Subject: Walking exoskeletons for our rehabilitation clinics

Dear colleagues,

Our regional health service trains people to walk again after a stroke or spinal injury. Today two therapists hold up each patient. We want a battery-powered walking exoskeleton that patients wear over their own clothes and shoes, using crutches, with one therapist behind. We expect to tender for 100 a year. Our workshops will service them with ordinary hand tools.

Patients weigh up to 100 kg. They measure 330 to 390 mm across the hips, 380 to 460 mm from hip joint to knee and 380 to 455 mm from knee to ankle. One machine must fit them all and be reset within ten minutes. It should weigh 27 kg ready to walk, and the patient must not carry that weight. Our chairs have 600 mm between the armrests, so it may be no wider over the hips.

Hips and knees need powered help: peaks of 90 N m at the hip and 60 N m at the knee, and speeds of 150 and 300 degrees a second. The hip must move from 15 degrees back to 110 forward, the knee from straight to 110. Plan for an hour's walking at 300 W from a nominal 50 V supply.

The therapist may pull with 500 N to steady the patient, and must be able to stop the machine from behind. The knees must not give way when power fails. IEC 60601-1 and IEC 80601-2-78 apply. Floors are level, but shoes may be wet. Leg padding must come off for washing.

The machine also carries our session tablet (148 x 76 x 9 mm) and its stick-on step counter (40 x 48 x 13 mm).

This is a premium purchase: safety and service score before price. We expect an established rehabilitation equipment maker with machining, sheet-metal, electronics and sewing departments, and the usual suppliers of castings, mouldings, composites, prints, springs and surface treatment.

Kind regards,
Equipment Procurement

---

**What the brief turns into**

The machine stands on its own feet and pushes the patient at thigh, shin and trunk. I set the current limits at 102 N m for the hip and 69 N m for the knee, above the 90 and 60 asked. At the cuffs that means 102 / 0.160 = 638 N on the thigh and 69 / 0.125 = 552 N on the shin. Whether skin without feeling bears these peaks is to be tested. The therapist adds 500 N at the back. The width limit leaves (600 - 390) / 2 = 105 mm beside each hip of the widest patient.

**1. Weight goes to the floor outside the legs**

A frame hung on the patient's trunk would load him with all 30.5 kg. Instead a jointed leg runs outside each of his, and ends in a plate under the shoe. A rigid back unit joins the two and holds batteries, electronics and harness.

**2. Flat drives, with the motor along the limb**

A motor with its reducer on the joint axis is the obvious choice. But motor, encoder and brake stack to 44 + 6 + 28 = 78 mm, and a reducer comes on top, just where the crutch swings. So the motor lies along the limb and turns a 12 x 2 ball screw. The housing is 32 mm thick and the motor cap 64 mm across.

A rigid crank on the nut loses too. Over the 125 degrees asked of the hip its lever would fall to cos 62.5° = 46 % at each end. Cords on a drum of 24 mm pitch radius keep full leverage throughout.

- Ratio: 2π x 24 / 2 = 75.
- Torque: 1.7 N m x 75.4 x 0.85 = 109 N m peak and 35 N m rated.
- Screw force: 102 / 0.024 = 4.25 kN, against 4.7 kN dynamic rating, and 151 / 0.024 = 6.3 kN on the locked brake, against 13 kN static. The screw's life at walking loads has to be worked out.
- Cords: two share the pull each way, so 2.1 kN each, and 3.1 kN on the locked brake, against 10 kN breaking load.
- Speed: the knee's 360 degrees a second needs 4,520 rpm; 300 W at 0.55 N m is 5,200 rpm.

Disc springs hold 600 N on each cord. The sheaves are only 12 cord diameters across, because the housing must stay small, so the cords are wearing parts. As the brakes hold only through them, a cycling test under load must set after how many steps they are changed. Two tapered roller bearings carry each driven joint on a 20 mm pin held in both walls. A load cell at the nut reads the net cord force.

**3. Joints that hold without current**

Each motor has a brake that shuts without current: 2 N m x 75.4 = 151 N m at the joint before friction, over twice the knee drive's peak and 1.5 times the hip's. Brakes at the knees alone would save 0.25 kg and 28 mm of cap at each hip, but after a stop a patient who cannot hold himself up could fold forward and fall. With their brakes the hip caps reach 253 mm above the hip axis, and at the narrow settings they stand under the batteries, so these start at 258 mm. The 21 cells of each pack stand in three layers of seven, which take 3 x 65 = 195 mm of the 212 inside. The brakes don't keep the machine from toppling: a stop in mid-step leaves one foot locked in the air, and the therapist must hold patient and machine upright. How the patient is seated after a stop, with all four joints locked, has to be worked out.

The stop button on the back has two contacts. One opens the motor supply, the other turns off the bridges and releases the brakes to close. The computer and its watchdog can drop both channels.

**4. Sprung ankles**

A third drive would add 0.66 kg in motor, screw and nut alone, at the end of a swinging leg. Two die springs of 161 N/mm, 32 mm before and behind the axis, give 2 x 161 x 32² = 330,000 N mm a radian, or 5.8 N m a degree. Each is preloaded by 6 mm. At the 10 degree stop one gives back about 5 mm, so neither comes loose; the other, which also leans, is squeezed about 7 mm more. A paddle screw sets the front spring.

**5. One frame for all patients**

- Hip width: each drive slides 48 mm on two 20 mm rods, moved by a lead screw. The space between the motor caps goes from 314 to 410 mm.
- Leg length: 22 mm rods clamp steplessly in tubes, 373 to 473 mm at the thigh and 369 to 467 mm at the shank. At full length 62 and 56 mm stay engaged.
- Leg angle: a knob-driven M6 screw sets abduction, and a slit collar sets toe-in.

The drive housings, links, leg tubes and pelvis beam are 7075-T6, for strength at low mass. The bent thigh bracket is 9.53 mm 6061-T6 and the shin shell 3.04 mm, since both must be formed.

**6. The back unit and what the therapist touches**

A 3.42 mm back plate, two spine rails and a milled pelvis beam form the frame. The harness straps end in metal loops screwed to the plate, so the pads carry no pull. Two bent handles are 15.9 mm rod. At 500 N in mid-span, 500 x 192 / 4 / 393 mm³ = 61 MPa.

The tablet stands on a gooseneck on the right handle, and the step counter sticks to the right knee's outer panel. A separate touchscreen controller sits on the back, on a coiled lead.

Two 25.2 V, 9 Ah packs in series hold 454 Wh. Each lifts out alone.

**7. Wires across moving joints**

One braided cable feeds each hip drive. A second goes down each leg, with a loop ahead of the knee for the thigh's travel. The foot's wires run inside the shank in a coil that follows its length. The drives' data bus stays in the back unit, so a crushed foot lead cannot take it down. The foot board sits in a gasketed chamber between open, drained spring wells.

**How it is made, at 100 a year**

- Housings, links, beam and clamps: milled from 7075, because patterns or dies for handed parts would not pay. Internal corners take cutter radii.
- Side plates, back plate and foot plates: laser-cut, then reamed or tapped in jigs.
- Caps, battery cases, guards and cable covers: printed in PA12, which allows thin, slotted, handed shells without tools.
- Two large back covers: moulded in ABS in aluminium tools, with about 1 degree of draft, for a clean wipeable skin.
- Pins, posts and spring seats: turned from tempered 42CrMo4.
- Pads and straps: cut and sewn. Thigh pads and shin liners hold by hook and loop.
- Bought: motors, screws, bearings, encoders, brakes, load cells, springs, packs and buckles.

**Order of assembly**

1. Build beam, slides, rails, back plate, boards and battery docks.
2. Build each spindle with nut, load cell, yokes, bearings and motor.
3. Lay spindle, sheaves, cords, link and wires in the open housing, then close the plate.
4. Tension the cords with an 8 mm spanner through slots; the same slots serve in the workshop.
5. Fit the thigh tubes and shanks. Slide in the feet with their springs free, plug them in, close the ankles, and only then preload the springs.
6. Hang hips, then legs. Plug in the cables.
7. Fit caps, covers, batteries, controller and harness.

**Check against the brief**

- Mass 27 kg: missed. Torso 7.0, batteries 2.6, hip drives 6.5, thighs with knee drives 7.2, shanks 3.2 and feet 4.0 make about 30.5 kg by estimate. Deeper pockets in the milled parts must be worked out against their loads, and the buyer asked whether he accepts what stays above 27 kg.
- Weight off the patient: to be tested. By layout the legs take it to the floor, but he still has to balance the machine, and what cuffs and harness leave on him has to be measured.
- Width 600 mm: met, 2 x (237 + 32) = 538 mm over the hip caps at the widest setting. The tablet reaches about 340 mm out from the midline, but 500 mm above the hips.
- Patient sizes: met at both ends of all three ranges. Hips of 330 to 390 mm have 314 to 410, thighs of 380 to 460 have 373 to 473, and shanks of 380 to 455 have 369 to 467.
- Movement: met, hip -20 to 135 degrees for the -15 to 110 asked, and knee 0 to 130 for 0 to 110. With a thigh under 385 mm the controller ends hip flexion at 130, before the caps meet.
- Torque and speed: the drives reach each by calculation, though not both at once for long; the whole load path is to be tested.
- 100 kg patient: to be tested. The knees do not lift him from a chair alone; he must push on his crutches.
- One hour at 300 W: met on paper, 454 / 300 = 1.5 h from a nominal 50 V.
- 500 N pull: to be tested. The handle takes a straight pull by calculation; a sideways pull and the frame are still open.
- Stop from behind: met, by the 30 mm button on the back cover. Knees holding: to be tested. On one leg the brake carries patient and machine, 130 kg, while their weight acts within 151 N m / 1,275 N = 0.118 m of the knee axis. The hip brakes, which keep him from folding forward, are to be tested too, and so is whether the therapist can keep him from toppling after a stop in mid-step. Seating him afterwards: missed, as all four joints are then locked.
- Wet shoes and washing: drained wells and removable leg pads are provided; the seals, and the grip of treads and soles in the wet, are to be tested.
- Reset in ten minutes: to be tested. It takes several hex keys.
- Service: cord tension needs a spanner and a hex key, but changing a cord means opening the drive. Whether the workshops can do that with ordinary hand tools is to be tried.
- Tablet and step counter: met. The cradle's slot of 149 x 9.3 mm takes the tablet's 148 x 9, and the counter's 40 x 48 mm lie flat on the knee panel.
- IEC 60601-1 and 80601-2-78: to be tested.
- Price: not costed.

**Open points**

The model that follows doesn't have these yet:

- A way to seat the patient with all four joints locked: no release before it works.
- Service life of the cords: no release before it is known.
- Lighter milled parts: these don't hold up release if the buyer accepts the mass.

design.py (build123d, millimetres) builds the pieces and their assembly, and ends with product, the parts list, where each made piece names the folder of its shop programs. Its other words: bodies: what moves as one, the first standing still; joins: how the copies of a body hold; joints: a tree, each at 0 in the pose drawn; stops: copies that meet at the end of a range; loops: pins that close a linkage; couples: gears, screws, belts and cables; springs: their two ends; cables: drawn only; order: each copy with the way it comes from, and how far; show: about six seconds of the product at work; carries: the load of its use; yearly: how many are made in a year; spec: the ratings, loads, sizes and flows of such a product; drives: what moves each axis; tools: tool points with their payload; balances: it walks, flies, swims or balances; harnesses: wires and cables with their ends, holds and runs, cut to length. Part 1 of 6:

FILE: design.py
"""Clinical gait exoskeleton: two legs with driven hips and knees and sprung ankles, on a rigid back with batteries and controls."""

import math
from collections import defaultdict, namedtuple
from contextlib import contextmanager
from functools import cache

from build123d import *


# Frames. Torso: x to the wearer's left, y backward, z up, origin between the hips.
# Leg pieces in side view: X forward (backward in the knee drive), Y up, Z outward. Leg pieces in plan: x forward, y inward, z up.

# Skeleton
HIP_HEIGHT = 983
HIP_X = 215  # midline to leg plane
WIDTH_TRAVEL = (-26, 22)
ABDUCTION_DROP = 62
LEG_CANT = 4  # the legs converge toward the feet
THIGH, THIGH_LIMITS = 420, (373, 473)
SHANK, SHANK_LIMITS = 454, (369, 467)
HIP_LIMITS, KNEE_LIMITS, ANKLE_LIMITS = (-20, 135), (0, 130), (-10, 10)  # with a thigh under 385 the controller ends hip flexion at 130, before the caps meet
ABDUCTION_LIMITS, TOE_IN_LIMITS = (-2, 6), (-30, 10)

POSE = {"right": dict(hip=-10, toe_in=9, knee=13, ankle=9.5), "left": dict(hip=7, toe_in=0, knee=6, ankle=-1)}

# Stock and fits
SHEET, PLATE, BRACKET_T = 3.04, 4.76, 9.53
PITCH = {3: 0.5, 4: 0.7, 5: 0.8, 6: 1, 8: 1.25}
CLEAR = {3: 3.4, 4: 4.5, 5: 5.5, 6: 6.6, 8: 9}
SUNK_HEAD = 2.24  # ISO 10642, in diameters
LEAD_IN = 0.4
RUNNING_FIT, PRESS_FIT, BEARING_FIT = 0.05, 0.04, 0.01
DIAMOND_LAND, DIAMOND_FLANK = 0.25, 30  # a diamond pin's lands in diameters, and the slant of its flanks
DIAMOND_FIT = 0.016  # its shank is p6, and tight in every H7 hole, so that it stays clocked

# Drive, in side view: the joint at the origin, the ball screw along Y
HALF, ROOM = 16, 13  # half thickness outside and inside
FACE = ROOM + SHEET
RIM = 6
NOSE_R = 28
SCREW_X = -62
DRUM_R, SHEAVE_R, CORD_D = 24, 15, 2.5
SHEAVE_X = SCREW_X + SHEAVE_R
LOW_SHEAVE_Y, SHEAVE_DROP = -12, SHEAVE_R + 2
WALL_X = SHEAVE_X + SHEAVE_R + 3  # inside of the front wall
SHEAVE_W, SHEAVE_GROOVE, SHEAVE_HUB, SHEAVE_Z, DRUM_CORD_Z = 4.6, 3, 16, 10.4, 6.1
SHEAVE_BUSH, SHEAVE_PIN_END, JOINT_PIN_D = (10, 12, 12), 8, 20
JOINT_BEARING, THRUST_BEARING, TAIL_BEARING = (20, 37, 12), (10, 26, 8), (6, 12, 4)  # 32904, 7000 and MR126
JOINT_SEAT, THRUST_SEAT = (round(outside - BEARING_FIT, 2) for _, outside, _ in (JOINT_BEARING, THRUST_BEARING))
TAIL_SEAT = TAIL_BEARING[1]  # this bearing floats
PRELOAD_GAP = 0.05  # under the pin cap, set by the choice of shims
ARM_HALF, LINK_HALF, WEB_HALF = 18, 12.5, 4.8
LAND_R, LANE_FLOOR = 24.5, 9  # the outer cords run between this height and the walls
POST_D, POST_NECK, POST_R, POST_ANGLE = 8, 6, 29, 21  # the cords' eyes hang on posts
OVERRUN, PAD, PAD_PROUD = 2, (6, 12, 3), 0.7  # degrees to the hard stops, and the pad that cushions extension
READER, READER_R, READER_ANGLE, READER_HOLES = (8, 16, 17), 30, 113, (-5, 5)
BADGE_AT, BADGE_D, BADGE_HOLE = (-56, 12), 50, 30
PANEL_T = 1.52
SPANNER_SLOT, HATCH, HATCH_SCREWS = (21, 6.6), (-91, -26, 14), (SCREW_X, -31)  # the hatch: from, to, height
NOSE_SCREWS = (42, 5)  # up the hip's sloping front, and to each side of its middle
KNEE_SEAM, KNEE_SEAM_END, KNEE_GUARD_T = (-70, 23), (-30, -4), 1.5  # the knee guard's edge runs between these points

# cap and shoulder: heights of the motor cap's origin and of the spindle's; the skirt screw goes into floor and plate alone
# slots: where the tension nuts stand with the hip at -8 degrees and the knee at 15
Drive = namedtuple("Drive", "lean cap shoulder back front swing pad slots plate_screws cap_screws skirt_screw")
HIP = Drive(lean=15, cap=132, shoulder=163, back=-92, front=-23, swing=HIP_LIMITS, pad=59, slots=9, skirt_screw=(-35, 105),
            plate_screws=[(-89, 0), (-89, 75), (-70, -35), (-4, 39), (-20.5, 55)], cap_screws=[(-89, 105), (-89, 128), (-26, 128)])
KNEE = Drive(lean=5, cap=206, shoulder=218, back=-97, front=-26, swing=KNEE_LIMITS, pad=54, slots=65.5, skirt_screw=(-37, 179),
             plate_screws=[(-69, -12), (-56.5, -38), (-12.5, 99), (2.5, 37)], cap_screws=[(-94, 179), (-94, 202)])
PANEL_SCREWS, KNEE_GUARD_SCREWS = [(-94, 66), (-94, 130)], KNEE.plate_screws[:2]

# Spindle: Z along the screw, from its bearing shoulder
BALL_SCREW_D, BALL_SCREW_LEAD, BALL_THREAD = 12, 2, 164
NUT_D, NUT_L, NUT_NOSE, CELL_T, CELL_OUTLET = 20, 24, (18, 6), 7, (24, 3)  # the nose is threaded M18 x 1
YOKE_H, YOKE_END, YOKE_ARM, YOKE_SKID, TENSION_X, TAKE_UP = 10, 5, 5.5, (-12, -7), 15.5, 6
DISC_SPRING, STACK_L, STACK_FREE = (5.2, 12, 0.6), 5.6, 6.2  # four nested pairs hold 600 N on each cord
YOKE_FACES = (-NUT_L - TAKE_UP, CELL_T)  # from the nut's shoulder
NUT_LOWEST = -116  # the nut's shoulder at full extension
FOOT_L, FOOT_H, NECK_D, NECK_NOTCH, MOTOR_Z, MOTOR_PILOT = 42, 18, 31, 19.2, 24, (32, 1.5)
MOUNT_SCREW_X, MOUNT_SCREW_Z, MOUNT_DOWEL_Z, MOUNT_DOWEL, BEARING_GAP, JOURNAL_L = 16.5, 12, 4.5, (4, 10), 1.5, 24
TAIL_L, TAIL_T, TAIL_SCREWS = 19, 6, (-9, -16)
TAIL_FIT, TAIL_COLLAR = 0.007, (7.2, 0.6)  # k5, and a collar that touches the inner ring alone
TAIL_Z = -BALL_THREAD - TAIL_BEARING[2] / 2
MOTOR_D, MOTOR_L, MOTOR_PCD, MOTOR_REAR_PCD, ROTOR = 48, 44, 42, 40, (26, 5, 39)
ROTOR_SEAT, SHAFT_D, FLAT_DEPTH, ENCODER_L, BRAKE_L = 8, 6, 0.5, 6, 28
MOTOR_RATED, MOTOR_PEAK, EFFICIENCY = 0.55, 1.7, 0.85  # N m
RATIO = 2 * math.pi * DRUM_R / BALL_SCREW_LEAD

CLIP_BASE, THIN_BUNDLE, THICK_BUNDLE, READER_CLIP = 0.8, 2.1, 4, 70
SENSOR_BUNDLE, MOTOR_BUNDLE, WALL_CLIPS = 3, 5.2, (31, 17)  # what passes the upper sheave of hip and knee, and its clips below the shoulder

# Motor caps, along the spindle
CAP_R, CAP_BARREL, CAP_WALL, CAP_PLAY = 32, 0.8, 2, 0.3
SKIRT_Z, CAP_WAIST, RIM_TOP, HIP_CAP_TOP, KNEE_CAP_TOP = (-34, 24), 16, 18, 140, 148
VENT_W, VENT_PITCH = 2.6, 9
DOME_SCREW, DOME_SPACER = 128, 45
CAP_ENTRY, HIP_CABLE_D, CABLE_BUSH, BUSH_SEAT = 31, 10.5, (13.5, 14), 37
OUTLET_Z, OUTLET_R = 8, 26.4  # where the leads leave the motor

# Upper thigh, down from the hip axis
TONGUE_HALF, TAIL_END, SETTER_DROP, KNOB, KNOB_FLUTES, KNOB_FLUTE_DEPTH = 9, 114, 105, (19, 9), 8, 6
TAIL_FACES, BARREL, BARREL_Z = (-10.7, 7.1), (10, 16), -1.8
BARREL_SLOT, PIVOT_BUSH = (-SETTER_DROP - 0.4, -SETTER_DROP + 0.4), (8, 10, 15)
PIVOT_HEAD, PIVOT_SHOULDER, PIVOT_THREAD = (12, 4), (7.98, 25), (6, 6)  # low-head shoulder screw 8 f9, M6: diameters and lengths
PIVOT_WELL_D, PIVOT_PLAY = 12.5, 0.1  # it is tight on its shoulder, so the head ties the fork without pinching it
PIVOT_HEAD_X = PIVOT_THREAD[1] + PIVOT_SHOULDER[1] - ARM_HALF
BLOCK_TOP, FORK_END, COLLAR_TOP, BLOCK_END = 50, 116, 146, 165
LATCH_ROWS, BRACKET_ROWS, BLOCK_SCREW_X = (76, 135), (111, 135), 13.5
COLLAR_R, COLLAR_SCREW = 16, (-19, -156.5)
STUB_D, STUB_TOP, DOG_DROP, DOG_OFFSET, DOG_FLAT = 20, 119, 130, 2, 5.2
EYE_DROP = 90
ROD_D, TUBE_D, TUBE_SEAT = 22, 28.575, 28.65
KEY_W, KEY_FLOOR = 5.1, 8.8
TICK_W, TICK_DEPTH, TICK_PITCH = 0.8, 0.4, 10
THIGH_ROD_END = 330
SLIT = 1.5

# Lower thigh, up from the knee axis
THIGH_TUBE, THIGH_KEY = (46, 177), 170
LUG_ROWS, LUG_H, LUG_R, LUG_REACH, LUG_SCREW_X, LUG_SCREWS = (46, 126), 30, 17.5, 27.5, 23, (7.5, 22.5)
LOCK_PIN, LUG_PIN_FLOOR = (6, 10), 11.7  # spring pins that lock the bonded tubes
CLAMP_H, CLAMP_SOCKET, CLAMP_SLIT_Z, CLAMP_SCREW_Z, CLAMP_TAPER = 42, 14, 17, 30, 2.8
THIGH_CLAMP_SCREW, SHANK_CLAMP_SCREW, SHANK_EAR, KEY_SCREW_X = -20, -22, 9, -25
BRIGHT_SCREW_AT = (-32, -9)
COVER_X, COVER_Y, COVER_H = (-38, -10), (75, 205), 20
GRIP_X, GRIP_Z, GRIP_L, GRIP_SQUEEZE, FOOT_NOTCH_X = -24, 11, 12, 0.8, -27.5
GRIP_SCREWS = [(GRIP_X + s * 9.3, COVER_Y[0] + 8) for s in (-1, 1)]
COVER_SCREWS, COVER_TAB = [(-43, 94), (-45, 145)], 5
GUIDE_AT, GUIDE_BORE, GUIDE_L, GUIDE_TILT = (-52, 170, 14.5), 15, 32, 12
CABLE_D = 11.5
STEP_SENSOR, STEP_SENSOR_AT = (40, 48, 13), (-72, 76)

# Shank, down from the knee axis; its rod up from the ankle axis
SHANK_TUBE, SHANK_KEY, SPIGOT_L, SPIGOT_PIN = (62, 222), 215, 33, 80
WIRE_DROP, WIRE_GUIDE, WIRE_GUIDE_END = 56, (4, 6, 128), 200
WIRE_GROMMET, SOLE_BUSH = (2.1, 8, 4), (7, 8, 18)
SHANK_ROD, ROD_BORE = (36, 273), 12.7
SHIN_BRACKET_Z, SHIN_BRACKET_T, SHIN_SCREWS = -125, 18, (81, 99)
SHIN_HUB, SHIN_HUB_SCREWS = (20, 34), (SHIN_BRACKET_Z - 10, SHIN_BRACKET_Z + 10)
SHIN_SPINE, SHIN_SPINE_T = (36, 110), PLATE  # spreads the knee's thrust over the shell
CUFF_R, CUFF_FLAT, CUFF_SIDE, CUFF_FRONT, CUFF_H, CUFF_T = 42, SHIN_SPINE[0], 30, 83, 144, SHEET
CUFF_FLANK, THIGH_CUFF_R = 36, 82
STRAP_T, STRAP_W, LINER_T, SHIN_LINER_T, HOOK_T = 3, 54, 8, 10, 2
EDGING_T, EDGING_W = 1, 5
STRAP_RIVETS = [(11, -12), (11, 12)]  # from the fixed end of a leg strap

# Ankle and foot, from the ankle axis
ROCKER_HALF, ROCKER_BOSS, ROCKER_ARM, ROCKER_T, ROD_PIN_Y = 11.9, (29, 34, 72), (45, 54), 8, 42  # the boss: diameter, from, to; the arm: its flat tip, from, to
ROCKER_SHOULDER = ROCKER_BOSS[1] - 2
ANKLE_PIN_D, ANKLE_PIN_END, ANKLE_BOTTOM, ANKLE_FLOOR = 10, 8, -95, -85
PADDLE_Z, PADDLE_PIN, KEEPER_PIN = 63.5, -12, 9.5
ANKLE_SCREWS = [(51, -26), (51, -88), (-52, -89), (-62, 30), (-73, -20)]
SPRING_X, SPRING_D, SPRING_BORE, SPRING_L, SPRING_FREE, SEAT_T, SEAT_SOCKET = 32, 24, 13, 58, 64, 4, (9, 2.5)  # ISO 10243, for a 25 hole and a 12.5 rod
FOOT_SCREWS, FOOT_WIRES = [(x, y) for x in (-41, 41) for y in (-7.5, 9.5)], (-6.5, 6.5)
CHAMBER_HALF, CHAMBER_TOP, CHAMBER_WALL, CHAMBER_ENTRY = 13.3, -35, 2, 6.5  # the foot board's room between the springs
GASKET_T, GASKET_GAP, DRAIN_D, DRAIN_X = 1.5, 1, 5, 19
FOOT_DOWELS, FOOT_DOWEL, FOOT_SLEEVE = [(-SPRING_X, 0), (SPRING_X, 0)], (8, 20), (6.4, 10)
FOOT_SLOT = (9, 8.2)  # in the foot plate, for the front dowel; it points at the rear one
BLOCK_T, TREAD_T, SPACER_T, SOLE_T = 4, 4, 2, 8
FOOT_TOP = ANKLE_BOTTOM - BLOCK_T
SHOE_Y, TOE_X, HEEL_X = 78, 198, -100
BINDING_X, BINDING_T, BUCKLE_RIVETS, BUCKLE_BASE, BUCKLE_THROAT, BUCKLE_REACH = 52, 4, (-6, 6), 3, 5.7, 11  # the throat: flap to strap; the reach: rivets to the flap's end
INSTEP_T, INSTEP_W, INSTEP_TAIL_R, INSTEP_ARC, INSTEP_EYE = 2, 22, 50, 102, (3, 6.5)
TOOTH_PITCH, TOOTH_H, TEETH = 3, 1, (10, 7, 20)  # on the tail, through the catch and over the shoe
LEVER_PIVOT, LEVER_HALF = (9, 8), 12
LIMITER = (6, 7, 0.8)  # sleeve, its length and its flange: squeezes binding and tread by an eighth
BINDING_SCREWS = [(BINDING_X + a, SHOE_Y + b) for a in (-20, 20) for b in (-22, 22)]
HEEL_SCREWS, HEEL_STOP_T = [(HEEL_X + 24, SHOE_Y + b) for b in (-9, 9)], 3.42

# Torso
BACK_Y, BACK_T = 120, 3.42
DECK = BACK_Y + BACK_T  # rear face of the back plate
BEAM_HALF, BEAM_Z, RAIL_DEPTH = 118, (29, 119), 50.8
BEAM_WALLS = ((55, 72), (101, 118))
GUIDE_Y, GUIDE_ROWS, WIDTH_SCREW_Z = 150, (45, 103), 74
GUIDE_D, GUIDE_ROD_L, GUIDE_SEAT, GUIDE_PIN = 20, 162.5, 45, 158
BUSH_SEATS, BUSH_L = (22, 23), 15  # the inner bush passes the outer one's seat
BUSH_PASSAGES = ((GUIDE_D + 0.5, BEAM_WALLS[0][0] - 6), (BUSH_SEATS[0] + 0.5, BEAM_WALLS[0][1]))  # behind each seat's shoulder: diameter and end
SLIDE_T, SLIDE_REAR, WIDTH_NUT_D = 55, 182, 14
COLLAR_DIMPLE = -28.05  # from the width screw's head
GUARD, GUARD_Z, GUARD_LAP, GUARD_SCREWS = (54, 92, 2.28), 68, 9, (-10, 10)
SLIDE_SCREWS, SLIDE_DOWELS = [(131, 31), (172, 31), (136, 85), (171, 87)], [(130, 58), (172, 59)]
SLIDE_DOWEL, SLIDE_DOWEL_OUT = (6, 20), 8
BEAM_SCREWS = [(x, z) for x in (-110, -62, 62, 110) for z in (61, 87)]
RAIL_X, RAIL_T, RAIL_TOP, RAIL_BOLT_Y = 91, 12.7, 476, 163.5
RAIL_SCREWS, RAIL_WINDOWS, RAIL_WINDOW_Y, RAIL_WINDOW_D = (163, 215, 380), (137, 190, 242, 294, 325, 356, 404, 436), 146, 25
HANDLE_Z, HANDLE_D, HANDLE_R, HANDLE_OUT, HANDLE_THREAD = (268, 460), 15.875, 32, 64, 14
CASE_HALF, CASE_WALL, CASE_REAR, CASE_SEAM = 82, 2.5, 200, 205
LOWER_CASE = [(-92, 68, 192), (-40, CASE_HALF, 216), (60, CASE_HALF, 216), (170, CASE_HALF, CASE_REAR), (CASE_SEAM, CASE_HALF, CASE_REAR)]  # z, half width, rear
UPPER_CASE = [(CASE_SEAM + 0.4, CASE_HALF, CASE_REAR), (470, CASE_HALF, CASE_REAR), (502, 74, 172)]
LOWER_WELLS, BEAM_WELLS, UPPER_WELLS = [(0, -70)], [(-48, 108), (48, 108)], [(-62, 360), (62, 360), (-56, 458), (56, 458)]
WELL_D, WELL_FLOOR, DRAFT = 10, 3, 0.02
SEAM_TAB, SEAM_X, SEAM_SCREWS = (10, 36), 53, (-13, 13)
LEG_CABLE_Z, ENTRY_Y, ENTRY_W, ENTRY_T, GROMMET_Y, RUBBER_SLIT = -12, 159, 20, 8, 150, 0.3
BEAM_CLIPS, BEAM_CLIP_ROWS = {"supply": (-12, THICK_BUNDLE), "bus": (-30, THIN_BUNDLE)}, (114, 36)
BUTTON_DEPTH, SOCKET_DEPTH, LEAD_DEPTH, LEAD_BUSH = 22, 16, 5, (4.4, 7, 6)
BUTTONS = {"stop": (48, 324), "power": (-14, 345), "socket": (-42, 345)}
STOP_HEAD, STOP_RISE = (30, 14), 27
BATTERY_Z, BATTERY_WALL, BATTERY_PLUG, LATCH_Y = (258, RAIL_TOP), 2.5, (-122, 150), 160  # at the narrow settings the hip caps stand under the batteries
DOCK_H, DOCK_SCREWS = 24, [(-108, 246), (-138, 246)]
BATTERY_PEGS, PEG_D, PEG_L, PEG_NOSE = [(-139, 151), (-123, 134)], 8, 16, 5
POLE_D, POLE_X = 3.5, (-3.6, 3.6)
FOAM_T, BACK_PAD_T = 15, 5
CONTROLLER, CONTROLLER_AT, BEZEL_T = (160, 90, 20), (0, 240, 452), 4
SCREEN, SCREEN_X, KEYPAD_X = (105, 67, 9), -18, 56
HOLSTER_SCREWS, HOLSTER_PLAY = (-15, 15), 0.25
CLEAT, CLEAT_FLARE, CLEAT_X = (50, 50, 5), 4, -6  # a dovetail behind the controller's centre of mass
TONGUE, BARB = (16, 28, 3), 0.6
COIL_D, COIL_TURNS = 24, 12
ARM_Z, ARM_D, ARM_R, ARM_X, ARM_TOP = 418, 10, 40, -255, 505
ARM_CLAMP, ARM_CAP_T, ARM_CLAMP_SCREWS = (22, 38, 20), 10.5, (-13.5, 13.5)
CRADLE, TABLET, CRADLE_TILT, CRADLE_TURN = (174, 62, 20), (148, 76, 9), 48, 4
TABLET_GRIP = (60, 12, 3)

# Boards: size, and the height of their middle on the back plate
BOARD_T, SPACER_H = 1.6, 5
SERVO_BOARD, POWER_BOARD, MAIN_BOARD, FOOT_BOARD = (66, 72), (130, 70), (120, 70), (25, 44)
SERVO_X, BOARD_Z, FOOT_BOARD_Y = 35, {"knee": -12, "hip": 160, "power": 275, "main": 410}, -60

# Textiles
WRAP_R, WRAP_FLAT, WRAP_SIDE, WRAP_T, WRAP_BACK = 110, 76, 18, 5, 63
WEBBING_T, BELT_W, WEBBING_W, CHEST_W = 2, 42, 25, 20
RING_WIRE, FOLD_R, SEAM_GAP = 4, 3.05, 0.4
LOOP_RISE, LOOP_FOOT = 10.5, 3.1  # the footman loops that anchor the harness on the back plate
WAIST_LOOP_X, WAIST_LOOP_Z = 97, {"upper": 213, "lower": 108}
ARM_LOOP, LIFTER_LOOP = (-119, 284), (-92, 488)
PAD_WAIST = (91, 68, 296)  # half width of the back pad between two heights, where the loops stand beside it
LOCK_BAR, SLIDER_BAR = 5, (15, 4.6)
SHOULDER_T, SHOULDER_W, SHOULDER_SPLAY, SHOULDER_ROOT = 5, 62, 14, (-86, BACK_Y, 0)


# ---------------------------------------------------------------- sketch and feature helpers

LOW, HIGH = (Align.CENTER, Align.CENTER, Align.MIN), (Align.CENTER, Align.CENTER, Align.MAX)
X, Y, Z = Vector(1, 0, 0), Vector(0, 1, 0), Vector(0, 0, 1)
CUT = Mode.SUBTRACT


def polar(r, degrees):
    return Vector(r * math.cos(math.radians(degrees)), r * math.sin(math.radians(degrees)))


def heading(a, b):
    """Direction of the tangent from circle a to circle b, each (x, y, r); a negative r is passed clockwise."""
    dx, dy = b[0] - a[0], b[1] - a[1]
    return math.degrees(math.atan2(dy, dx) + math.asin((a[2] - b[2]) / math.hypot(dx, dy)))


def outline(*circles):
    """A face bounded by tangents and arcs, anticlockwise round circles (x, y, r): r > 0 convex, r < 0 concave, 0 a corner."""
    edges = []
    for before, here, after in zip(circles[-1:] + circles[:-1], circles, circles[1:] + circles[:1]):
        arrive, leave, r = heading(before, here), heading(here, after), here[2]
        on = lambda circle, angle: Vector(circle[:2]) + polar(circle[2], angle - 90)
        if r:
            turn = (leave - arrive) % 360 if r > 0 else -((arrive - leave) % 360)
            edges.append(Edge.make_three_point_arc(on(here, arrive), on(here, arrive + turn / 2), on(here, leave)))
        edges.append(Edge.make_line(on(here, leave), on(after, leave)))
    return Face(Wire(edges))


def oblong(x0, x1, y0, y1, r=0):
    return outline((x0 + r, y0 + r, r), (x1 - r, y0 + r, r), (x1 - r, y1 - r, r), (x0 + r, y1 - r, r))


def disc(d, x=0, y=0):
    return Pos(x, y) * Face(Wire.make_circle(d / 2))


def slab(face, low, high, mode=Mode.ADD, plane=Plane.XY):
    """Extrudes a face between two heights above a plane."""
    extrude(plane.location * Pos(0, 0, low) * face, high - low, dir=plane.z_dir, mode=mode)


def block(x, y, z, mode=Mode.ADD):
    slab(oblong(*x, *y), *z, mode)


def turned(*points, mode=Mode.ADD):
    """Revolves a profile of (diameter, z) about Z."""
    revolve(Face(Wire.make_polygon([(d / 2, 0, z) for d, z in points])), Axis.Z, mode=mode)


def facing(point, out):
    return Plane(origin=point, z_dir=out).location


def drill(out, mouths, d, depth, sink=0):
    """Holes into a face that looks along out, with a 90 degree countersink of diameter sink."""
    with Locations(*[facing(mouth, out) for mouth in mouths]):
        Cylinder(d / 2, depth, align=HIGH, mode=CUT)
        if sink:
            Cone(d / 2, sink / 2, (sink - d) / 2, align=HIGH, mode=CUT)


def seat(out, mouths, d, depth):
    """Fitted bores with a lead-in."""
    drill(out, mouths, d, depth, d + 2 * LEAD_IN)


def tap(out, mouths, d, depth):
    """Blind tapped holes, drilled three pitches deeper."""
    drill(out, mouths, d, depth)
    drill(out, mouths, round(d - PITCH[d], 1), depth + 3 * PITCH[d])


def level(points, z):
    return [(*tuple(p)[:2], z) for p in points]


def moved(place, points):
    return [tuple((place * Pos(p)).position)[:2] for p in level(points, 0)]


def bolt_circle(d, angles):
    return [polar(d / 2, a) for a in angles]


def corners(size, inset):
    return [(a * (size[0] / 2 - inset), b * (size[1] / 2 - inset)) for a in (-1, 1) for b in (-1, 1)]


def other_hand(piece):
    return mirror(piece, Plane.YZ)


# A strip is sheet that stands along z and is bent in plan. Its middle line starts at a station; each move is
# (length, 0) or (radius, angle), followed by the height of its middle and its width at the end, if these change.
Station = namedtuple("Station", "x y heading z width")
Strip = namedtuple("Strip", "thickness start moves round_end rim", defaults=[False, 0])  # rim: only a border of this width, along both edges and round the end
NOSE = 0.56  # radius of a round end, in widths


def advance(at, move, share=1.0):
    run, turn, z, width = (*move, *(at.z, at.width)[len(move) - 2:])
    side = math.copysign(90, turn)
    step = polar(run, at.heading + side) - polar(run, at.heading + turn * share + side) if turn else polar(run * share, at.heading)
    return Station(at.x + step.X, at.y + step.Y, at.heading + turn * share, at.z + (z - at.z) * share, at.width + (width - at.width) * share)


def stations(start, moves):
    found = [start]
    for move in moves:
        found.append(advance(found[-1], move))
    return found


def beside(at, left, **changes):
    step = polar(left, at.heading + 90)
    return at._replace(x=at.x + step.X, y=at.y + step.Y, **changes)


def lining(strip, first, last, thickness, side, width):
    """A strip that lies on the left (side 1) or right (-1) face of some moves of another."""
    left, along = side * (strip.thickness + thickness) / 2, stations(strip.start, strip.moves)
    moves = [(m[0] - math.copysign(1, m[1]) * left * bool(m[1]), m[1], at.z, width) for m, at in zip(strip.moves[first:last], along[first + 1:])]
    return Strip(thickness, beside(along[first], left, width=width), moves)


def edging(strip, first, side):
    """The tape that is sewn along the edges and round the end of a strip, on its left (side 1) or right (-1) face."""
    along, tape = stations(strip.start, strip.moves)[first:], lining(strip, first, None, EDGING_T, side, 0)
    return Strip(EDGING_T, tape.start._replace(width=along[0].width), [(*move[:3], at.width) for move, at in zip(tape.moves, along[1:])], strip.round_end, EDGING_W)


def inside_rim(strip):
    """What a rim leaves open of the last move, which is straight."""
    (a, b), run = stations(strip.start, strip.moves)[-2:], strip.moves[-1][0]
    near, far, rise, r = a.width / 2 - strip.rim, b.width / 2 - strip.rim, b.z - a.z, NOSE * b.width
    end = oblong(-1, run - 0.8 * r, -3 * r, 3 * r) + disc(2 * (r - strip.rim), run - r - 0.2, rise) if strip.round_end else oblong(-1, run - strip.rim, -3 * r, 3 * r)
    return (outline((0, -near, 0), (run, rise - far, 0), (run, rise + far, 0), (0, near, 0)) & end).face()


def on_strip(at):
    """Plane in the middle of the sheet at a station: x along the strip, y across it, z to its right."""
    return Plane(origin=(at.x, at.y, at.z), x_dir=polar(1, at.heading), z_dir=polar(1, at.heading - 90))


def bent(strip):
    """Adds a strip, move by move."""
    half, along = strip.thickness / 2, stations(strip.start, strip.moves)
    sides = (-1, 1) if strip.rim else (1,)
    edges = lambda at, side: (side * at.width / 2, side * (at.width / 2 - (strip.rim or at.width)))
    section = lambda at, side: Wire.make_polygon([on_strip(at).from_local_coords((0, edges(at, side)[a], b * half)) for a, b in ((1, -1), (0, -1), (0, 1), (1, 1))])
    for move, a, b in zip(strip.moves, along, along[1:]):
        run, turn = move[:2]
        if not turn:
            rise = b.z - a.z
            between = lambda by: outline((0, by - a.width / 2, 0), (run, rise + by - b.width / 2, 0), (run, rise + b.width / 2 - by, 0), (0, a.width / 2 - by, 0))
            slab(between(0), -half, half, plane=on_strip(a))
            if strip.rim:
                slab(inside_rim(strip) if b is along[-1] else between(strip.rim), -half, half, CUT, on_strip(a))
        elif (a.z, a.width) == (b.z, b.width):
            centre = beside(a, math.copysign(run, turn))
            revolve([Face(section(a, side)) for side in sides], Axis((centre.x, centre.y, 0), (0, 0, turn)), abs(turn))
        else:
            count = 4 + round(abs(turn) / 10)
            add([Solid.make_loft([section(advance(a, move, k / count), side) for k in range(count + 1)]) for side in sides])
    if strip.round_end:
        r = NOSE * along[-1].width
        slab(oblong(-r, 1, -2 * r, 2 * r) - disc(2 * r, -r - 0.2) - oblong(-2 * r, -0.8 * r, -3 * r, 3 * r), -half - 1, half + 1, CUT, on_strip(along[-1]))


def make_strip(strip):
    with BuildPart() as piece:
        bent(strip)
    return piece.part


# ---------------------------------------------------------------- drives

HIP_OUTLINE = ((HIP.front, HIP.cap + RIM_TOP, 0), (HIP.back, HIP.cap + RIM_TOP, 0), (HIP.back + 18, -20, 18), (-50, -8, 30), (0, 0, NOSE_R), (HIP.front + 14, 68, -14))
KNEE_BULGE = ((-78, 22, -7), (-40, -14, 32), (-20, -35, 21), (0, 0, NOSE_R))
KNEE_OUTLINE = ((KNEE.front, KNEE.cap + RIM_TOP, 0), (KNEE.back, KNEE.cap + RIM_TOP, 0), (KNEE.back + 10, 63, 10), *KNEE_BULGE,
                (2, 35, 6), (-10.1, 45, -4), (-6.6, 166, 3), (KNEE.front + 4, 173, -4))
ALONG_THIGH = Rot(0, 0, -KNEE.lean)  # thigh axis in the knee drive
ALONG_SPINE = Rot(0, 0, -HIP.lean)  # spine in the hip drive
SLIDE_OUTLINE = ((-176, 28, 6), (-126, 28, 6), (-128, 62, 6), (-144, 114, 6), (-163, 112, 8), (-172, 88, 10))
MOTOR_HOLES, MOTOR_REAR_HOLES = bolt_circle(MOTOR_PCD, (72, 108, 252, 288)), bolt_circle(MOTOR_REAR_PCD, (60, 180, 300))
TENSION_SCREWS = [(s * TENSION_X, 0) for s in (-1, 1)]
POSTS = {s: polar(POST_R, 270 + s * POST_ANGLE) for s in (-1, 1)}  # in a link: -1 for the cord that extends the joint, 1 for the one that flexes it
LUG_HOLES = moved(ALONG_THIGH, [(-LUG_SCREW_X, row + up) for row in LUG_ROWS for up in LUG_SCREWS])
READER_PLACE = Rot(0, 0, READER_ANGLE) * Pos(READER_R, 0, -ROOM)
READER_SCREWS = moved(READER_PLACE, [(0, y) for y in READER_HOLES])
CLIP_SCREW = (HIP.back + RIM / 2, 36)
HATCH_HOLES, COVER_HOLES = [(x, HIP.slots) for x in HATCH_SCREWS], moved(ALONG_THIGH, COVER_SCREWS)
NOSE_SLOPE = heading(*HIP_OUTLINE[4:6])
NOSE_OUT = polar(1, NOSE_SLOPE - 90)
NOSE_HOLES = [NOSE_OUT * NOSE_R + polar(NOSE_SCREWS[0], NOSE_SLOPE) + Z * s * NOSE_SCREWS[1] for s in (-1, 1)]


def inset(circles, by):
    return tuple((x, y, r - by) for x, y, r in circles)


def forward(points):
    """Torso points (y, z) in side view."""
    return [(-y, z) for y, z in points]


def sheave_pins(drive):
    return [(SHEAVE_X, LOW_SHEAVE_Y), (SHEAVE_X, drive.shoulder - SHEAVE_DROP)]


def mount_holes(drive, height):
    return [(SCREW_X + s * MOUNT_SCREW_X, drive.shoulder + height) for s in (-1, 1)]


def tail_screws(drive):
    return [(SCREW_X + x, drive.shoulder + TAIL_Z) for x in TAIL_SCREWS]


def spanner_slots(drive, low, high):
    """An 8 mm open spanner reaches the tension nuts through them, once the plate carries the pins."""
    length, width = SPANNER_SLOT
    for x, _ in TENSION_SCREWS:
        slab(outline(*[(SCREW_X + x + s * (length - width) / 2, drive.slots, width / 2) for s in (-1, 1)]), low, high, CUT)


def hard_stops(drive):
    """Directions of the link's arm on its two stops."""
    return [270 - drive.lean + limit + s * OVERRUN for limit, s in zip(drive.swing, (-1, 1))]


def tongue(drive, low, high):
    """Floor and plate go on inside the cap as two prongs, which hold the motor mount by its foot."""
    root, top, r = drive.cap + RIM_TOP, drive.shoulder + FOOT_H - 0.5, 3.3
    side = ((FOOT_L / 2 + r + 1, root - 1, 0), (FOOT_L / 2 + r + 1, root, 0), (FOOT_L / 2 + r, root + r, -r), (FOOT_L / 2 - 1, top - 1, 1))
    slab(Pos(SCREW_X, 0) * outline(*side, *[(-x, y, r) for x, y, r in reversed(side)]), low, high)
    slab(oblong(SCREW_X - NECK_NOTCH / 2, SCREW_X + NECK_NOTCH / 2, drive.shoulder - 3.5, top + 10, r), low, high, CUT)


def housing_features(drive):
    """The gap in the rim that the link swings in, whose ends are its stops, and the holes of the floor."""
    low, high = hard_stops(drive)
    far = 150
    tongue(drive, -HALF, -ROOM)
    gap = [polar(far, low) + polar(ARM_HALF, low - 90), polar(2 * far, (low + high) / 2), polar(far, high) + polar(ARM_HALF, high + 90)]
    slab(outline((0, 0, ARM_HALF), *level(gap, 0)), -ROOM, ROOM, CUT)
    slab(Rot(0, 0, low) * oblong(0, far, PAD_PROUD - PAD[2] - ARM_HALF, 0), 0, ROOM, CUT)  # step for the pad
    slab(disc(2 * NOSE_R - 2), -ROOM, ROOM, CUT)
    seat(-Z, [(0, 0, -HALF)], JOINT_PIN_D, HALF - ROOM)
    seat(Z, level(sheave_pins(drive), -ROOM), SHEAVE_PIN_END, HALF - ROOM)
    seat(Z, level(mount_holes(drive, MOUNT_DOWEL_Z), -ROOM), MOUNT_DOWEL[0], HALF - ROOM)
    drill(Z, level(mount_holes(drive, MOUNT_SCREW_Z), -ROOM), CLEAR[5], HALF - ROOM)
    drill(-Z, level(tail_screws(drive) + READER_SCREWS, -HALF), CLEAR[3], HALF - ROOM, 3 * SUNK_HEAD)
    drill(-Z, [(*drive.skirt_screw, -HALF)], 3, HALF - ROOM)
    tap(Z, level(drive.plate_screws + drive.cap_screws, ROOM), 3, 8)
    tap(-Z, level(drive.cap_screws, -HALF), 3, 9)


def plate_features(drive):
    tongue(drive, ROOM, FACE)
    seat(-Z, [(0, 0, ROOM)], JOINT_PIN_D, SHEET)
    seat(-Z, level(sheave_pins(drive), ROOM), SHEAVE_PIN_END, SHEET)
    seat(-Z, level(mount_holes(drive, MOUNT_DOWEL_Z), ROOM), MOUNT_DOWEL[0], SHEET)
    drill(Z, level(mount_holes(drive, MOUNT_SCREW_Z), FACE), CLEAR[5], SHEET)
    drill(Z, level(drive.plate_screws + drive.cap_screws, FACE), CLEAR[3], SHEET)
    drill(Z, [(*drive.skirt_screw, FACE)], 3, SHEET)


@cache
def make_hip_housing_right():
    top = HIP.shoulder + 2 * FOOT_H
    with BuildPart() as housing:
        slab(outline(*HIP_OUTLINE), -HALF, ROOM)
        slab(ALONG_SPINE * outline(*SLIDE_OUTLINE), -HALF, ROOM)  # ear that bolts to the width slide
        block((HIP.back - 25, HIP.back), (58, 94), (-HALF, ROOM))
        slab(oblong(HIP.back - 9, HIP.back, 88, top, 4), -HALF, ROOM, CUT)  # room for the cap's skirt
        slab(oblong(HIP.back - 19, HIP.back, 30, 64, 6), -HALF, ROOM, CUT)
        slab(outline((WALL_X, top, 0), (HIP.back + RIM, top, 0), *inset(HIP_OUTLINE[2:], RIM)), -ROOM, ROOM, CUT)
        slab(outline((*sheave_pins(HIP)[1], SHEAVE_DROP), (-DRUM_R - SHEAVE_R, 0, SHEAVE_DROP)), -ROOM, ROOM, CUT)  # way for the upper cords
        housing_features(HIP)
        spanner_slots(HIP, -HALF, ROOM)
        drill(-Z, level(HATCH_HOLES, -HALF), 3, HALF - ROOM)
        drill(NOSE_OUT, NOSE_HOLES, 3, RIM)
        bolts, screw = moved(ALONG_SPINE, forward(SLIDE_SCREWS)), moved(ALONG_SPINE, [(-GUIDE_Y, WIDTH_SCREW_Z)])
        drill(Z, level(bolts, ROOM), CLEAR[6], HALF + ROOM)
        drill(Z, level(bolts, ROOM), 11, 15)
        drill(Z, level(screw, ROOM), 8.2, HALF + ROOM)
        drill(Z, level(screw, ROOM), 17, 5)
        dowels = level(moved(ALONG_SPINE, forward(SLIDE_DOWELS)), -HALF)
        seat(-Z, dowels, 6, 13)
        drill(-Z, dowels, 5.8, HALF + ROOM)  # the step keeps the dowels in
        tap(-Z, [(*CLIP_SCREW, -HALF)], 3, 9)
    return housing.part


@cache
def make_hip_plate_right():
    with BuildPart() as plate:
        slab(outline(*HIP_OUTLINE), ROOM, FACE)
        plate_features(HIP)
        drill(Z, [(*BADGE_AT, FACE)], BADGE_HOLE, SHEET)  # to inspect the cords
    return plate.part


@cache
def make_hip_hatch():
    """Closes the spanner slots on the wearer's side of a hip drive."""
    back, front, height = HATCH
    with BuildPart() as hatch:
        slab(oblong(back, front, HIP.slots - height / 2, HIP.slots + height / 2, 3), -PANEL_T / 2, PANEL_T / 2)
        drill(Z, level(HATCH_HOLES, PANEL_T / 2), CLEAR[3], PANEL_T)
    return hatch.part


@cache
def make_knee_housing_left():
    top = KNEE.shoulder + 2 * FOOT_H
    with BuildPart() as housing:
        slab(outline(*KNEE_OUTLINE), -HALF, ROOM)
        slab(outline((WALL_X, top, 0), (KNEE.back + RIM, top, 0), *inset(KNEE_OUTLINE[2:7], RIM),
                     (-4, 32, 4), (-14.4, 42, -6), (-14.2, 159, 4), (WALL_X + 10, 173, -10)), -ROOM, ROOM, CUT)
        for row in LUG_ROWS:
            slab(ALONG_THIGH * oblong(-LUG_REACH, 0, row - 0.1, row + LUG_H + 0.1), -ROOM, ROOM, CUT)
        housing_features(KNEE)
        drill(Z, level(LUG_HOLES, -ROOM), CLEAR[5], HALF - ROOM)
        tap(Z, level(PANEL_SCREWS, ROOM), 3, 8)
        tap(-Z, level(PANEL_SCREWS + KNEE_GUARD_SCREWS, -HALF), 3, 9.5)
        drill(-Z, level(COVER_HOLES, -HALF), 3, HALF - ROOM)
    return housing.part


@cache
def make_knee_plate_left():
    with BuildPart() as plate:
        slab(outline(*KNEE_OUTLINE), ROOM, FACE)
        plate_features(KNEE)
        drill(Z, level(LUG_HOLES, FACE), CLEAR[5], SHEET)
        drill(Z, level(PANEL_SCREWS, FACE), CLEAR[3], SHEET)
        drill(Z, level(COVER_HOLES, FACE), 3, SHEET)
        spanner_slots(KNEE, ROOM, FACE)
        slab(ALONG_THIGH * oblong(COVER_X[0], -23, 103, 129, 6), ROOM, FACE, CUT)  # a window that goes over the leg cable and its plugs
    return plate.part


@cache
def make_knee_panel():
    """Covers each flank of a knee drive from the cap's skirt down to the bulge, and with it the spanner slots."""
    top = KNEE.cap + SKIRT_Z[0] - 0.5
    edge = lambda y: COVER_X[0] - 0.7 + y * math.tan(math.radians(KNEE.lean))  # along the cable cover
    with BuildPart() as panel:
        slab(outline((KNEE.back, top, 0), (KNEE.back + 8, 63, 8), (edge(53) - 2, 53, 2), (edge(top), top, 0)), -PANEL_T / 2, PANEL_T / 2)
        drill(Z, level(PANEL_SCREWS + COVER_HOLES, PANEL_T / 2), CLEAR[3], PANEL_T)
    return panel.part


@cache
def make_knee_guard():
    """A shell over the knee's bulge, which is first to meet furniture."""
    (x, y), (end, low) = KNEE_SEAM, KNEE_SEAM_END
    below_seam = outline((KNEE.back, y, 0), (KNEE.back, -70, 0), (end, -70, 0), (end - 6, low, 6), (x, y, 0))
    bulge = lambda by: outline((KNEE.back + 10, 63, 10 + by), *inset(KNEE_BULGE, -by)) & below_seam
    with BuildPart() as guard:
        slab(bulge(CAP_PLAY + KNEE_GUARD_T), -FACE - KNEE_GUARD_T, FACE + KNEE_GUARD_T)
        slab(bulge(CAP_PLAY), -FACE, FACE, CUT)
        drill(Z, level(KNEE_GUARD_SCREWS, FACE + KNEE_GUARD_T), CLEAR[3], 2 * (FACE + KNEE_GUARD_T))
    return guard.part


def cap_body(drive, crown, wall, mode):
    """Round body of a motor cap, which tapers into the skirt; crown gives the arcs of its top."""
    r, low = CAP_R - wall, SKIRT_Z[0] + 1 + 3 * wall
    at = lambda radius, z: Vector(radius, z)
    tip, waist = at(HALF + 1.5, low), at(r, CAP_WAIST)
    edges = [Edge.make_line(at(0, low), tip), Edge.make_tangent_arc(waist, -Y, tip), Edge.make_tangent_arc(waist, Y, at(r - CAP_BARREL, crown[0]))]
    for radius, z in crown[1:]:
        edges.append(Edge.make_tangent_arc(edges[-1] @ 1, edges[-1] % 1, at(radius, z)))
    top = at(0, crown[-1][1])
    edges += [Edge.make_line(edges[-1] @ 1, top), Edge.make_line(top, at(0, low))]
    revolve(Rot(0, 90, 0) * Face(Wire(edges)), Axis.Y, mode=mode)

def cap_half(drive, crown, inner_crown, vents):
    """Half shell over a motor, in the drive's side view, about the spindle."""
    back, front, skin = drive.back - SCREW_X, drive.front - SCREW_X, CAP_WALL + CAP_PLAY
    screws = [(x - SCREW_X, y - drive.cap) for x, y in (*drive.cap_screws, drive.skirt_screw)]
    with BuildPart() as cap:
        slab(outline((back - skin, SKIRT_Z[0], 0), (front + skin, SKIRT_Z[0], 0), (front + skin, SKIRT_Z[1], 0), (22, SKIRT_Z[1] + 14, 0),
                     (-22, SKIRT_Z[1] + 14, 0), (back - skin, SKIRT_Z[1], 0)), -1, FACE + CAP_WALL)
        chamfer(cap.faces().sort_by(Axis.Z)[-1].edges().filter_by(Axis.Y), 1)
        cap_body(drive, crown, 0, Mode.ADD)
        if drive is HIP:
            slab(disc(CABLE_BUSH[0] + 3.5, CAP_ENTRY), -BUSH_SEAT - 7, 0, plane=Plane.YZ)
        cap_body(drive, inner_crown, CAP_WALL, CUT)
        block((back - CAP_PLAY, front + CAP_PLAY), (SKIRT_Z[0] - 1, RIM_TOP + 4), (-FACE, FACE), CUT)
        if drive is HIP:  # room for the upper sheave
            block((0, WALL_X - SCREW_X), (0, RIM_TOP + 8.5), (-FACE, FACE), CUT)
        else:  # a spacer and two screws draw the dome shut
            slab(disc(10, 0, DOME_SCREW), DOME_SPACER / 2, 27.5)
            drill(Z, [(0, DOME_SCREW, CAP_R)], 6.4, CAP_R - DOME_SPACER / 2 - CAP_WALL)
            drill(Z, [(0, DOME_SCREW, CAP_R)], CLEAR[3], CAP_R)
        block((-60, 60), (-60, 200), (-60, 0), CUT)
        for x0, x1, y in vents:
            slab(oblong(x0, x1, y, y + VENT_W), 5, 40, CUT)
        drill(Z, level(screws, 40), 6.4, 40 - FACE - CAP_WALL)
        drill(Z, level(screws, 40), CLEAR[3], 30)
        if drive is HIP:  # the halves grip the cable's bush at their rear seam
            drill(-X, [(-BUSH_SEAT - 7, CAP_ENTRY, 0)], CABLE_BUSH[0], 20)
    return cap.part


@cache
def make_hip_cap_a():
    edge = 9
    vents = [(-w, w, -16 + k * VENT_PITCH) for k, w in enumerate((5, 9, 12, 14, 16, 16, 16, 16, 16, 16, 16, 16))]
    return cap_half(HIP, (HIP_CAP_TOP - edge, (CAP_R - edge, HIP_CAP_TOP)), (HIP_CAP_TOP - edge, (CAP_R - edge, HIP_CAP_TOP - CAP_WALL)), vents)


@cache
def make_knee_cap_a():
    vents = [(3, 23, 14 + k * VENT_PITCH) for k in range(6)] + [(-27, -7, 32 + k * VENT_PITCH) for k in range(6)] + [(-10, 10, 91 + k * VENT_PITCH) for k in range(2)]
    return cap_half(KNEE, (100, (27.5, 134), (9, KNEE_CAP_TOP)), (100, (25.6, 133.5), (9, KNEE_CAP_TOP - CAP_WALL)), vents)


def cable_trough(height):
    slab(disc(CABLE_D, GRIP_X, height), -COVER_Y[0] - GRIP_L - 9, -COVER_Y[0] + 1, CUT, Plane.XZ)


@cache
def make_cable_cover_left():
    """Covers the leg cable's breakout on the knee plate, and carries the guide that the cable snaps into and slides in."""
    gx, gy, gz = GUIDE_AT
    guide, inside = Pos(gx, gy) * Rot(0, 0, -GUIDE_TILT), COVER_Y[0] + GRIP_L
    with BuildPart() as cover:
        slab(oblong(*COVER_X, *COVER_Y, 9), 0, COVER_H)
        fillet(cover.faces().sort_by(Axis.Z)[-1].edges(), 8)
        for x, y in COVER_SCREWS:
            slab(oblong(x - 4.5, COVER_X[0] + 4, y - 5, y + 5, 3), PANEL_T, COVER_TAB)
        slab(oblong(gx, COVER_X[0] + 3, gy - 13, gy + 13), 5, 13)
        with Locations(guide * Pos(0, 0, gz) * Rot(90, 0, 0)):
            Cylinder(GUIDE_BORE / 2 + 2, GUIDE_L)
        slab(oblong(COVER_X[0] + 2, COVER_X[1] - 2, inside, COVER_Y[1] - 2, 7), 0, COVER_H - 6, CUT)
        slab(oblong(COVER_X[0] + 5, COVER_X[1] - 5, inside + 1, COVER_Y[1] - 6, 4), 0, COVER_H - 3, CUT)
        for end in (-1, 1):
            drill((guide * Pos(0, end)).position - guide.position, [(guide * Pos(0, end * GUIDE_L / 2, gz)).position], GUIDE_BORE, GUIDE_L, GUIDE_BORE + 1.6)
        slab(guide * oblong(1 - CABLE_D / 2, CABLE_D / 2 - 1, -GUIDE_L / 2 - 1, GUIDE_L / 2 + 1), 3, gz, CUT)
        block((COVER_X[0] - 1, COVER_X[1] + 1), (COVER_Y[0] - 1, inside + CAP_PLAY), (0, GRIP_Z), CUT)  # room for the saddle
        cable_trough(GRIP_Z)
        drill(Z, level(COVER_SCREWS, COVER_TAB), CLEAR[3], COVER_TAB)
        drill(Z, level(GRIP_SCREWS, COVER_H), 3.2, COVER_H)
        drill(Z, level(GRIP_SCREWS, COVER_H), 5.8, COVER_H - GRIP_Z - 3.5)
    return cover.part


@cache
def make_cable_saddle():
    """Two screws draw it up toward the cover, and squeeze the cable's jacket; the foot's wires pass under it."""
    end, top = COVER_Y[0] + GRIP_L, GRIP_Z - GRIP_SQUEEZE
    with BuildPart() as saddle:
        slab(oblong(*COVER_X, *COVER_Y, 9) & oblong(*COVER_X, 0, end), 0, top)
        cable_trough(GRIP_Z)
        block((GRIP_X - 6, GRIP_X + 6), (0, end), (0, 3.6), CUT)
        drill(Z, level(GRIP_SCREWS, top), 2.3, top)
    return saddle.part


@cache
def make_badge():
    with BuildPart() as badge:
        turned((0, -2.5), (BADGE_HOLE - 1.2, -2.5), (BADGE_HOLE - 0.2, -2), (BADGE_HOLE - 0.2, 0), (BADGE_D, 0), (BADGE_D, 0.8), (BADGE_D - 1.6, 1.6), (0, 1.6))
    return badge.part


@cache
def make_motor_mount():
    od, width, (pilot, rise), blend = THRUST_SEAT, THRUST_BEARING[2], MOTOR_PILOT, 3.3
    top, waist = MOTOR_Z + rise, math.sqrt((NECK_D / 2 + blend) ** 2 - (ROOM + blend) ** 2) + 0.1
    half = ((waist, -ROOM - blend, -blend), (FOOT_L / 2 - 2, 2 - ROOM, 2), (FOOT_L / 2 - 2, ROOM - 2, 2), (waist, ROOM + blend, -blend), (0, 0, NECK_D / 2))
    with BuildPart() as mount:
        turned((0, FOOT_H), (MOTOR_D, FOOT_H), (MOTOR_D, MOTOR_Z), (pilot - 0.03, MOTOR_Z), (pilot - 0.03, top - LEAD_IN), (pilot - 0.03 - 2 * LEAD_IN, top), (0, top))
        slab(outline(*half, *[(-x, -y, r) for x, y, r in half]), 0, FOOT_H)
        seat(-Z, [(0, 0, 0)], od, width)
        seat(Z, [(0, 0, top)], od, top - width - BEARING_GAP)
        drill(Z, [(0, 0, top)], round(od - 3), top)
        drill(Z, level(MOTOR_HOLES, MOTOR_Z), CLEAR[3], MOTOR_Z - FOOT_H)
        for s in (-1, 1):
            mouths = lambda z: [(x, s * ROOM, z) for x in (-MOUNT_SCREW_X, MOUNT_SCREW_X)]
            tap(Y * s, mouths(MOUNT_SCREW_Z), 5, 8.5)
            drill(Y * s, mouths(MOUNT_DOWEL_Z), MOUNT_DOWEL[0], MOUNT_DOWEL[1] + ROOM - HALF)
    return mount.part


@cache
def make_tail_block():
    """Its nose passes between the cords, and between the wheels of the hip's lower sheave."""
    nose, blend = TAIL_SEAT / 2 + 1.7, 3.3
    side = ((-2.7, nose + blend, -blend), (-7, ROOM - 1, 1), (1 - TAIL_L, ROOM - 1, 1))
    with BuildPart() as tail:
        slab(outline((0, 0, nose), *side, *[(x, -y, r) for x, y, r in reversed(side)]), -TAIL_T / 2, TAIL_T / 2)
        slab(outline((-TENSION_X, 0, blend), (-2 * TAIL_L, 0, blend)), -TAIL_T / 2, TAIL_T / 2, CUT)  # for the tip of the rear tension bolt
        seat(Z, [(0, 0, TAIL_T / 2)], TAIL_SEAT, TAIL_T)
        for s in (-1, 1):
            tap(Y * s, [(x, s * ROOM, 0) for x in TAIL_SCREWS], 3, 6.5)
    return tail.part


@cache
def make_cord_yoke():
    """Two cords hang on its posts, in the plane of the screw. Its skids slide on floor and plate, and keep the nut from turning."""
    end, width, (behind, ahead) = TENSION_X + 5, ROOM - 0.3, YOKE_SKID
    with BuildPart() as yoke:
        block((-end, end), (-YOKE_ARM, YOKE_ARM), (0, YOKE_END))
        block((ahead, 9), (-LANE_FLOOR, LANE_FLOOR), (0, YOKE_H))
        block((behind, ahead), (-width, width), (0, YOKE_H))
        slab(disc(DISC_SPRING[1] + 1, -TENSION_X), YOKE_END, YOKE_H, CUT)
        slab(disc(POST_D, 0, YOKE_H / 2), -width, width, plane=Plane.XZ)
        drill(Z, [(0, 0, YOKE_H)], BALL_SCREW_D + 1, YOKE_H)
        drill(Z, level(TENSION_SCREWS, YOKE_END), 5.2, YOKE_END)
    return yoke.part


@cache
def make_sheave():
    """Two wheels on one hub; the ball screw passes between them."""
    inner, outer, rim = SHEAVE_Z - SHEAVE_W / 2, SHEAVE_Z + SHEAVE_W / 2, 2 * SHEAVE_R + 2
    half, centre = [(0, outer), (rim, outer), (rim, inner), (SHEAVE_HUB, inner)], SHEAVE_R + (SHEAVE_GROOVE - CORD_D) / 2
    with BuildPart() as sheave:
        turned(*half, *[(d, -z) for d, z in reversed(half)])
        for s in (-1, 1):
            revolve(Plane.XZ * outline(*[(r, s * SHEAVE_Z, SHEAVE_GROOVE / 2) for r in (centre, rim)]), Axis.Z, mode=CUT)
            seat(Z * s, [(0, 0, s * outer)], SHEAVE_BUSH[1], outer)
    return sheave.part


def shouldered_pin(d, end, face):
    """Its shoulders are shut in between a housing and its plate."""
    d, end, shoulder = d - 0.03, end - 0.03, ROOM - 0.15
    half = [(0, face), (end - 2 * LEAD_IN, face), (end, face - LEAD_IN), (end, shoulder), (d - 2 * LEAD_IN, shoulder), (d, shoulder - LEAD_IN)]
    with BuildPart() as pin:
        turned(*half, *[(d, -z) for d, z in reversed(half)])
    return pin.part


@cache
def make_sheave_pin():
    return shouldered_pin(SHEAVE_BUSH[0], SHEAVE_PIN_END, HALF)


@cache
def make_joint_pin():
    d, end = JOINT_PIN_D - 2 * BEARING_FIT, FACE - PRELOAD_GAP  # ground, so that the inner rings slide on it
    with BuildPart() as pin:
        turned((0, -HALF - 3), (31, -HALF - 3), (34, -HALF - 1.5), (34, -HALF), (d, -HALF), (d, end - 0.8), (d - 1, end), (0, end))
        drill(Z, [(0, 0, end)], 6, 11)
        drill(-Z, [(0, 0, -HALF - 3)], 10, HALF + 3 + end - 11)
    return pin.part


@cache
def make_pin_cap():
    with BuildPart() as cap:
        turned((CLEAR[6], 0), (25, 0), (25, 1), (23, 2), (CLEAR[6], 2))
    return cap.part


def link_body(flank, relief=()):
    """A driven link in three layers, from the circles of its arm's flank; relief: those of the rear flank beside the web, where they differ.
    The cords that extend the joint lie next to the land, those that flex it next to the walls; each ends in a pocket round its post."""
    (x, y, _), root = POSTS[1], DRUM_R - CORD_D / 2
    neck, pocket = (ARM_HALF + 4, -18.5, -4), (x, y, root + 0.05 - POST_R)
    lip = (ARM_HALF - 1, y + pocket[2] - 1, 1)
    plain, pocketed, rear = (*flank, neck), (*flank, lip, pocket), (*(relief or (*flank, lip)), pocket)
    for half, r, front, back in ((WEB_HALF, LAND_R, plain, plain), (LANE_FLOOR, root, plain, rear), (LINK_HALF, root, pocketed, rear)):
        slab(outline(*front, (0, 0, r), *[(-a, b, c) for a, b, c in reversed(back)]), -half, half)
    for s in (-1, 1):
        seat(Z * s, [(0, 0, s * LINK_HALF)], JOINT_SEAT, JOINT_BEARING[2])
    drill(Z, [(0, 0, LINK_HALF)], round(JOINT_SEAT - 5), 2 * LINK_HALF)
    drill(Z, level(POSTS.values(), LINK_HALF), POST_D, 2 * LINK_HALF)


@cache
def make_cord_post():
    """Pressed through a link's web; the eyes of the inner cords lie in its necks, and its heads end 0.5 from the walls, which shut the eyes in."""
    d, neck = POST_D + 0.03, WEB_HALF + SHEAVE_GROOVE
    half = [(0, LINK_HALF), (d - 2 * LEAD_IN, LINK_HALF), (d, LINK_HALF - LEAD_IN), (d, neck), (POST_NECK, neck), (POST_NECK, WEB_HALF), (d, WEB_HALF)]
    with BuildPart() as post:
        turned(*half, *[(d, -z) for d, z in reversed(half)])
    return post.part


@cache
def make_hip_link_right():
    shoulder = BLOCK_TOP - 5
    flank = ((TONGUE_HALF - 3.5, 3.5 - TAIL_END, 3.5), (TONGUE_HALF + 3.5, -shoulder - 3.5, -3.5), (ARM_HALF - 2, 2 - shoulder, 2))
    with BuildPart() as link:
        link_body(flank, (flank[0], (TONGUE_HALF - 4, -37, 4)))  # the relief clears the wheels of the lower sheave
        inner, outer = TAIL_FACES  # the tail ends the abduction on the thigh bracket and on the latch plate
        block((-ARM_HALF, ARM_HALF), (-TAIL_END, -BLOCK_TOP), (-LINK_HALF, inner), CUT)
        block((-ARM_HALF, ARM_HALF), (-TAIL_END, -BLOCK_TOP), (LINK_HALF - 1.5, LINK_HALF), CUT)
        block((-ARM_HALF, ARM_HALF), (-TAIL_END, -ABDUCTION_DROP - 9), (outer, LINK_HALF), CUT)
        drill(Z, [(0, -SETTER_DROP, outer)], 8.5, outer - inner)
        slab(outline(*[(y, BARREL_Z, (BARREL[0] + RUNNING_FIT) / 2) for y in BARREL_SLOT]), -TONGUE_HALF, TONGUE_HALF, CUT, Plane.YZ)
        seat(X, [(TONGUE_HALF, -ABDUCTION_DROP, 0)], PIVOT_BUSH[1], 2 * TONGUE_HALF)
    return link.part


@cache
def make_knee_link():
    end = SHANK_TUBE[0]
    with BuildPart() as link:
        link_body([(ARM_HALF - 3, 3 - end, 3)])
        slab(disc(ROD_D - RUNNING_FIT), end, end + SPIGOT_L, plane=Plane.XZ)
        drill(-Y, [(0, -end - SPIGOT_L, 0)], WIRE_GUIDE[1], end + SPIGOT_L - WIRE_DROP + 2)  # way for the foot's wires
        drill(Z, [(0, -WIRE_DROP, LINK_HALF)], WIRE_GROMMET[1], 2 * LINK_HALF)
        drill(Z, [(0, -SPIGOT_PIN, LINK_HALF)], LOCK_PIN[0], 2 * LINK_HALF)
    return link.part


@cache
def make_stop_pad():
    with BuildPart() as pad:
        Box(*PAD, align=LOW)
    return pad.part


# ---------------------------------------------------------------- thigh and shank

PLAN = Rot(-90, 0, 0)  # from a side view to the plan


def block_screws(rows):
    return [(s * BLOCK_SCREW_X, -row) for row in rows for s in (-1, 1)]
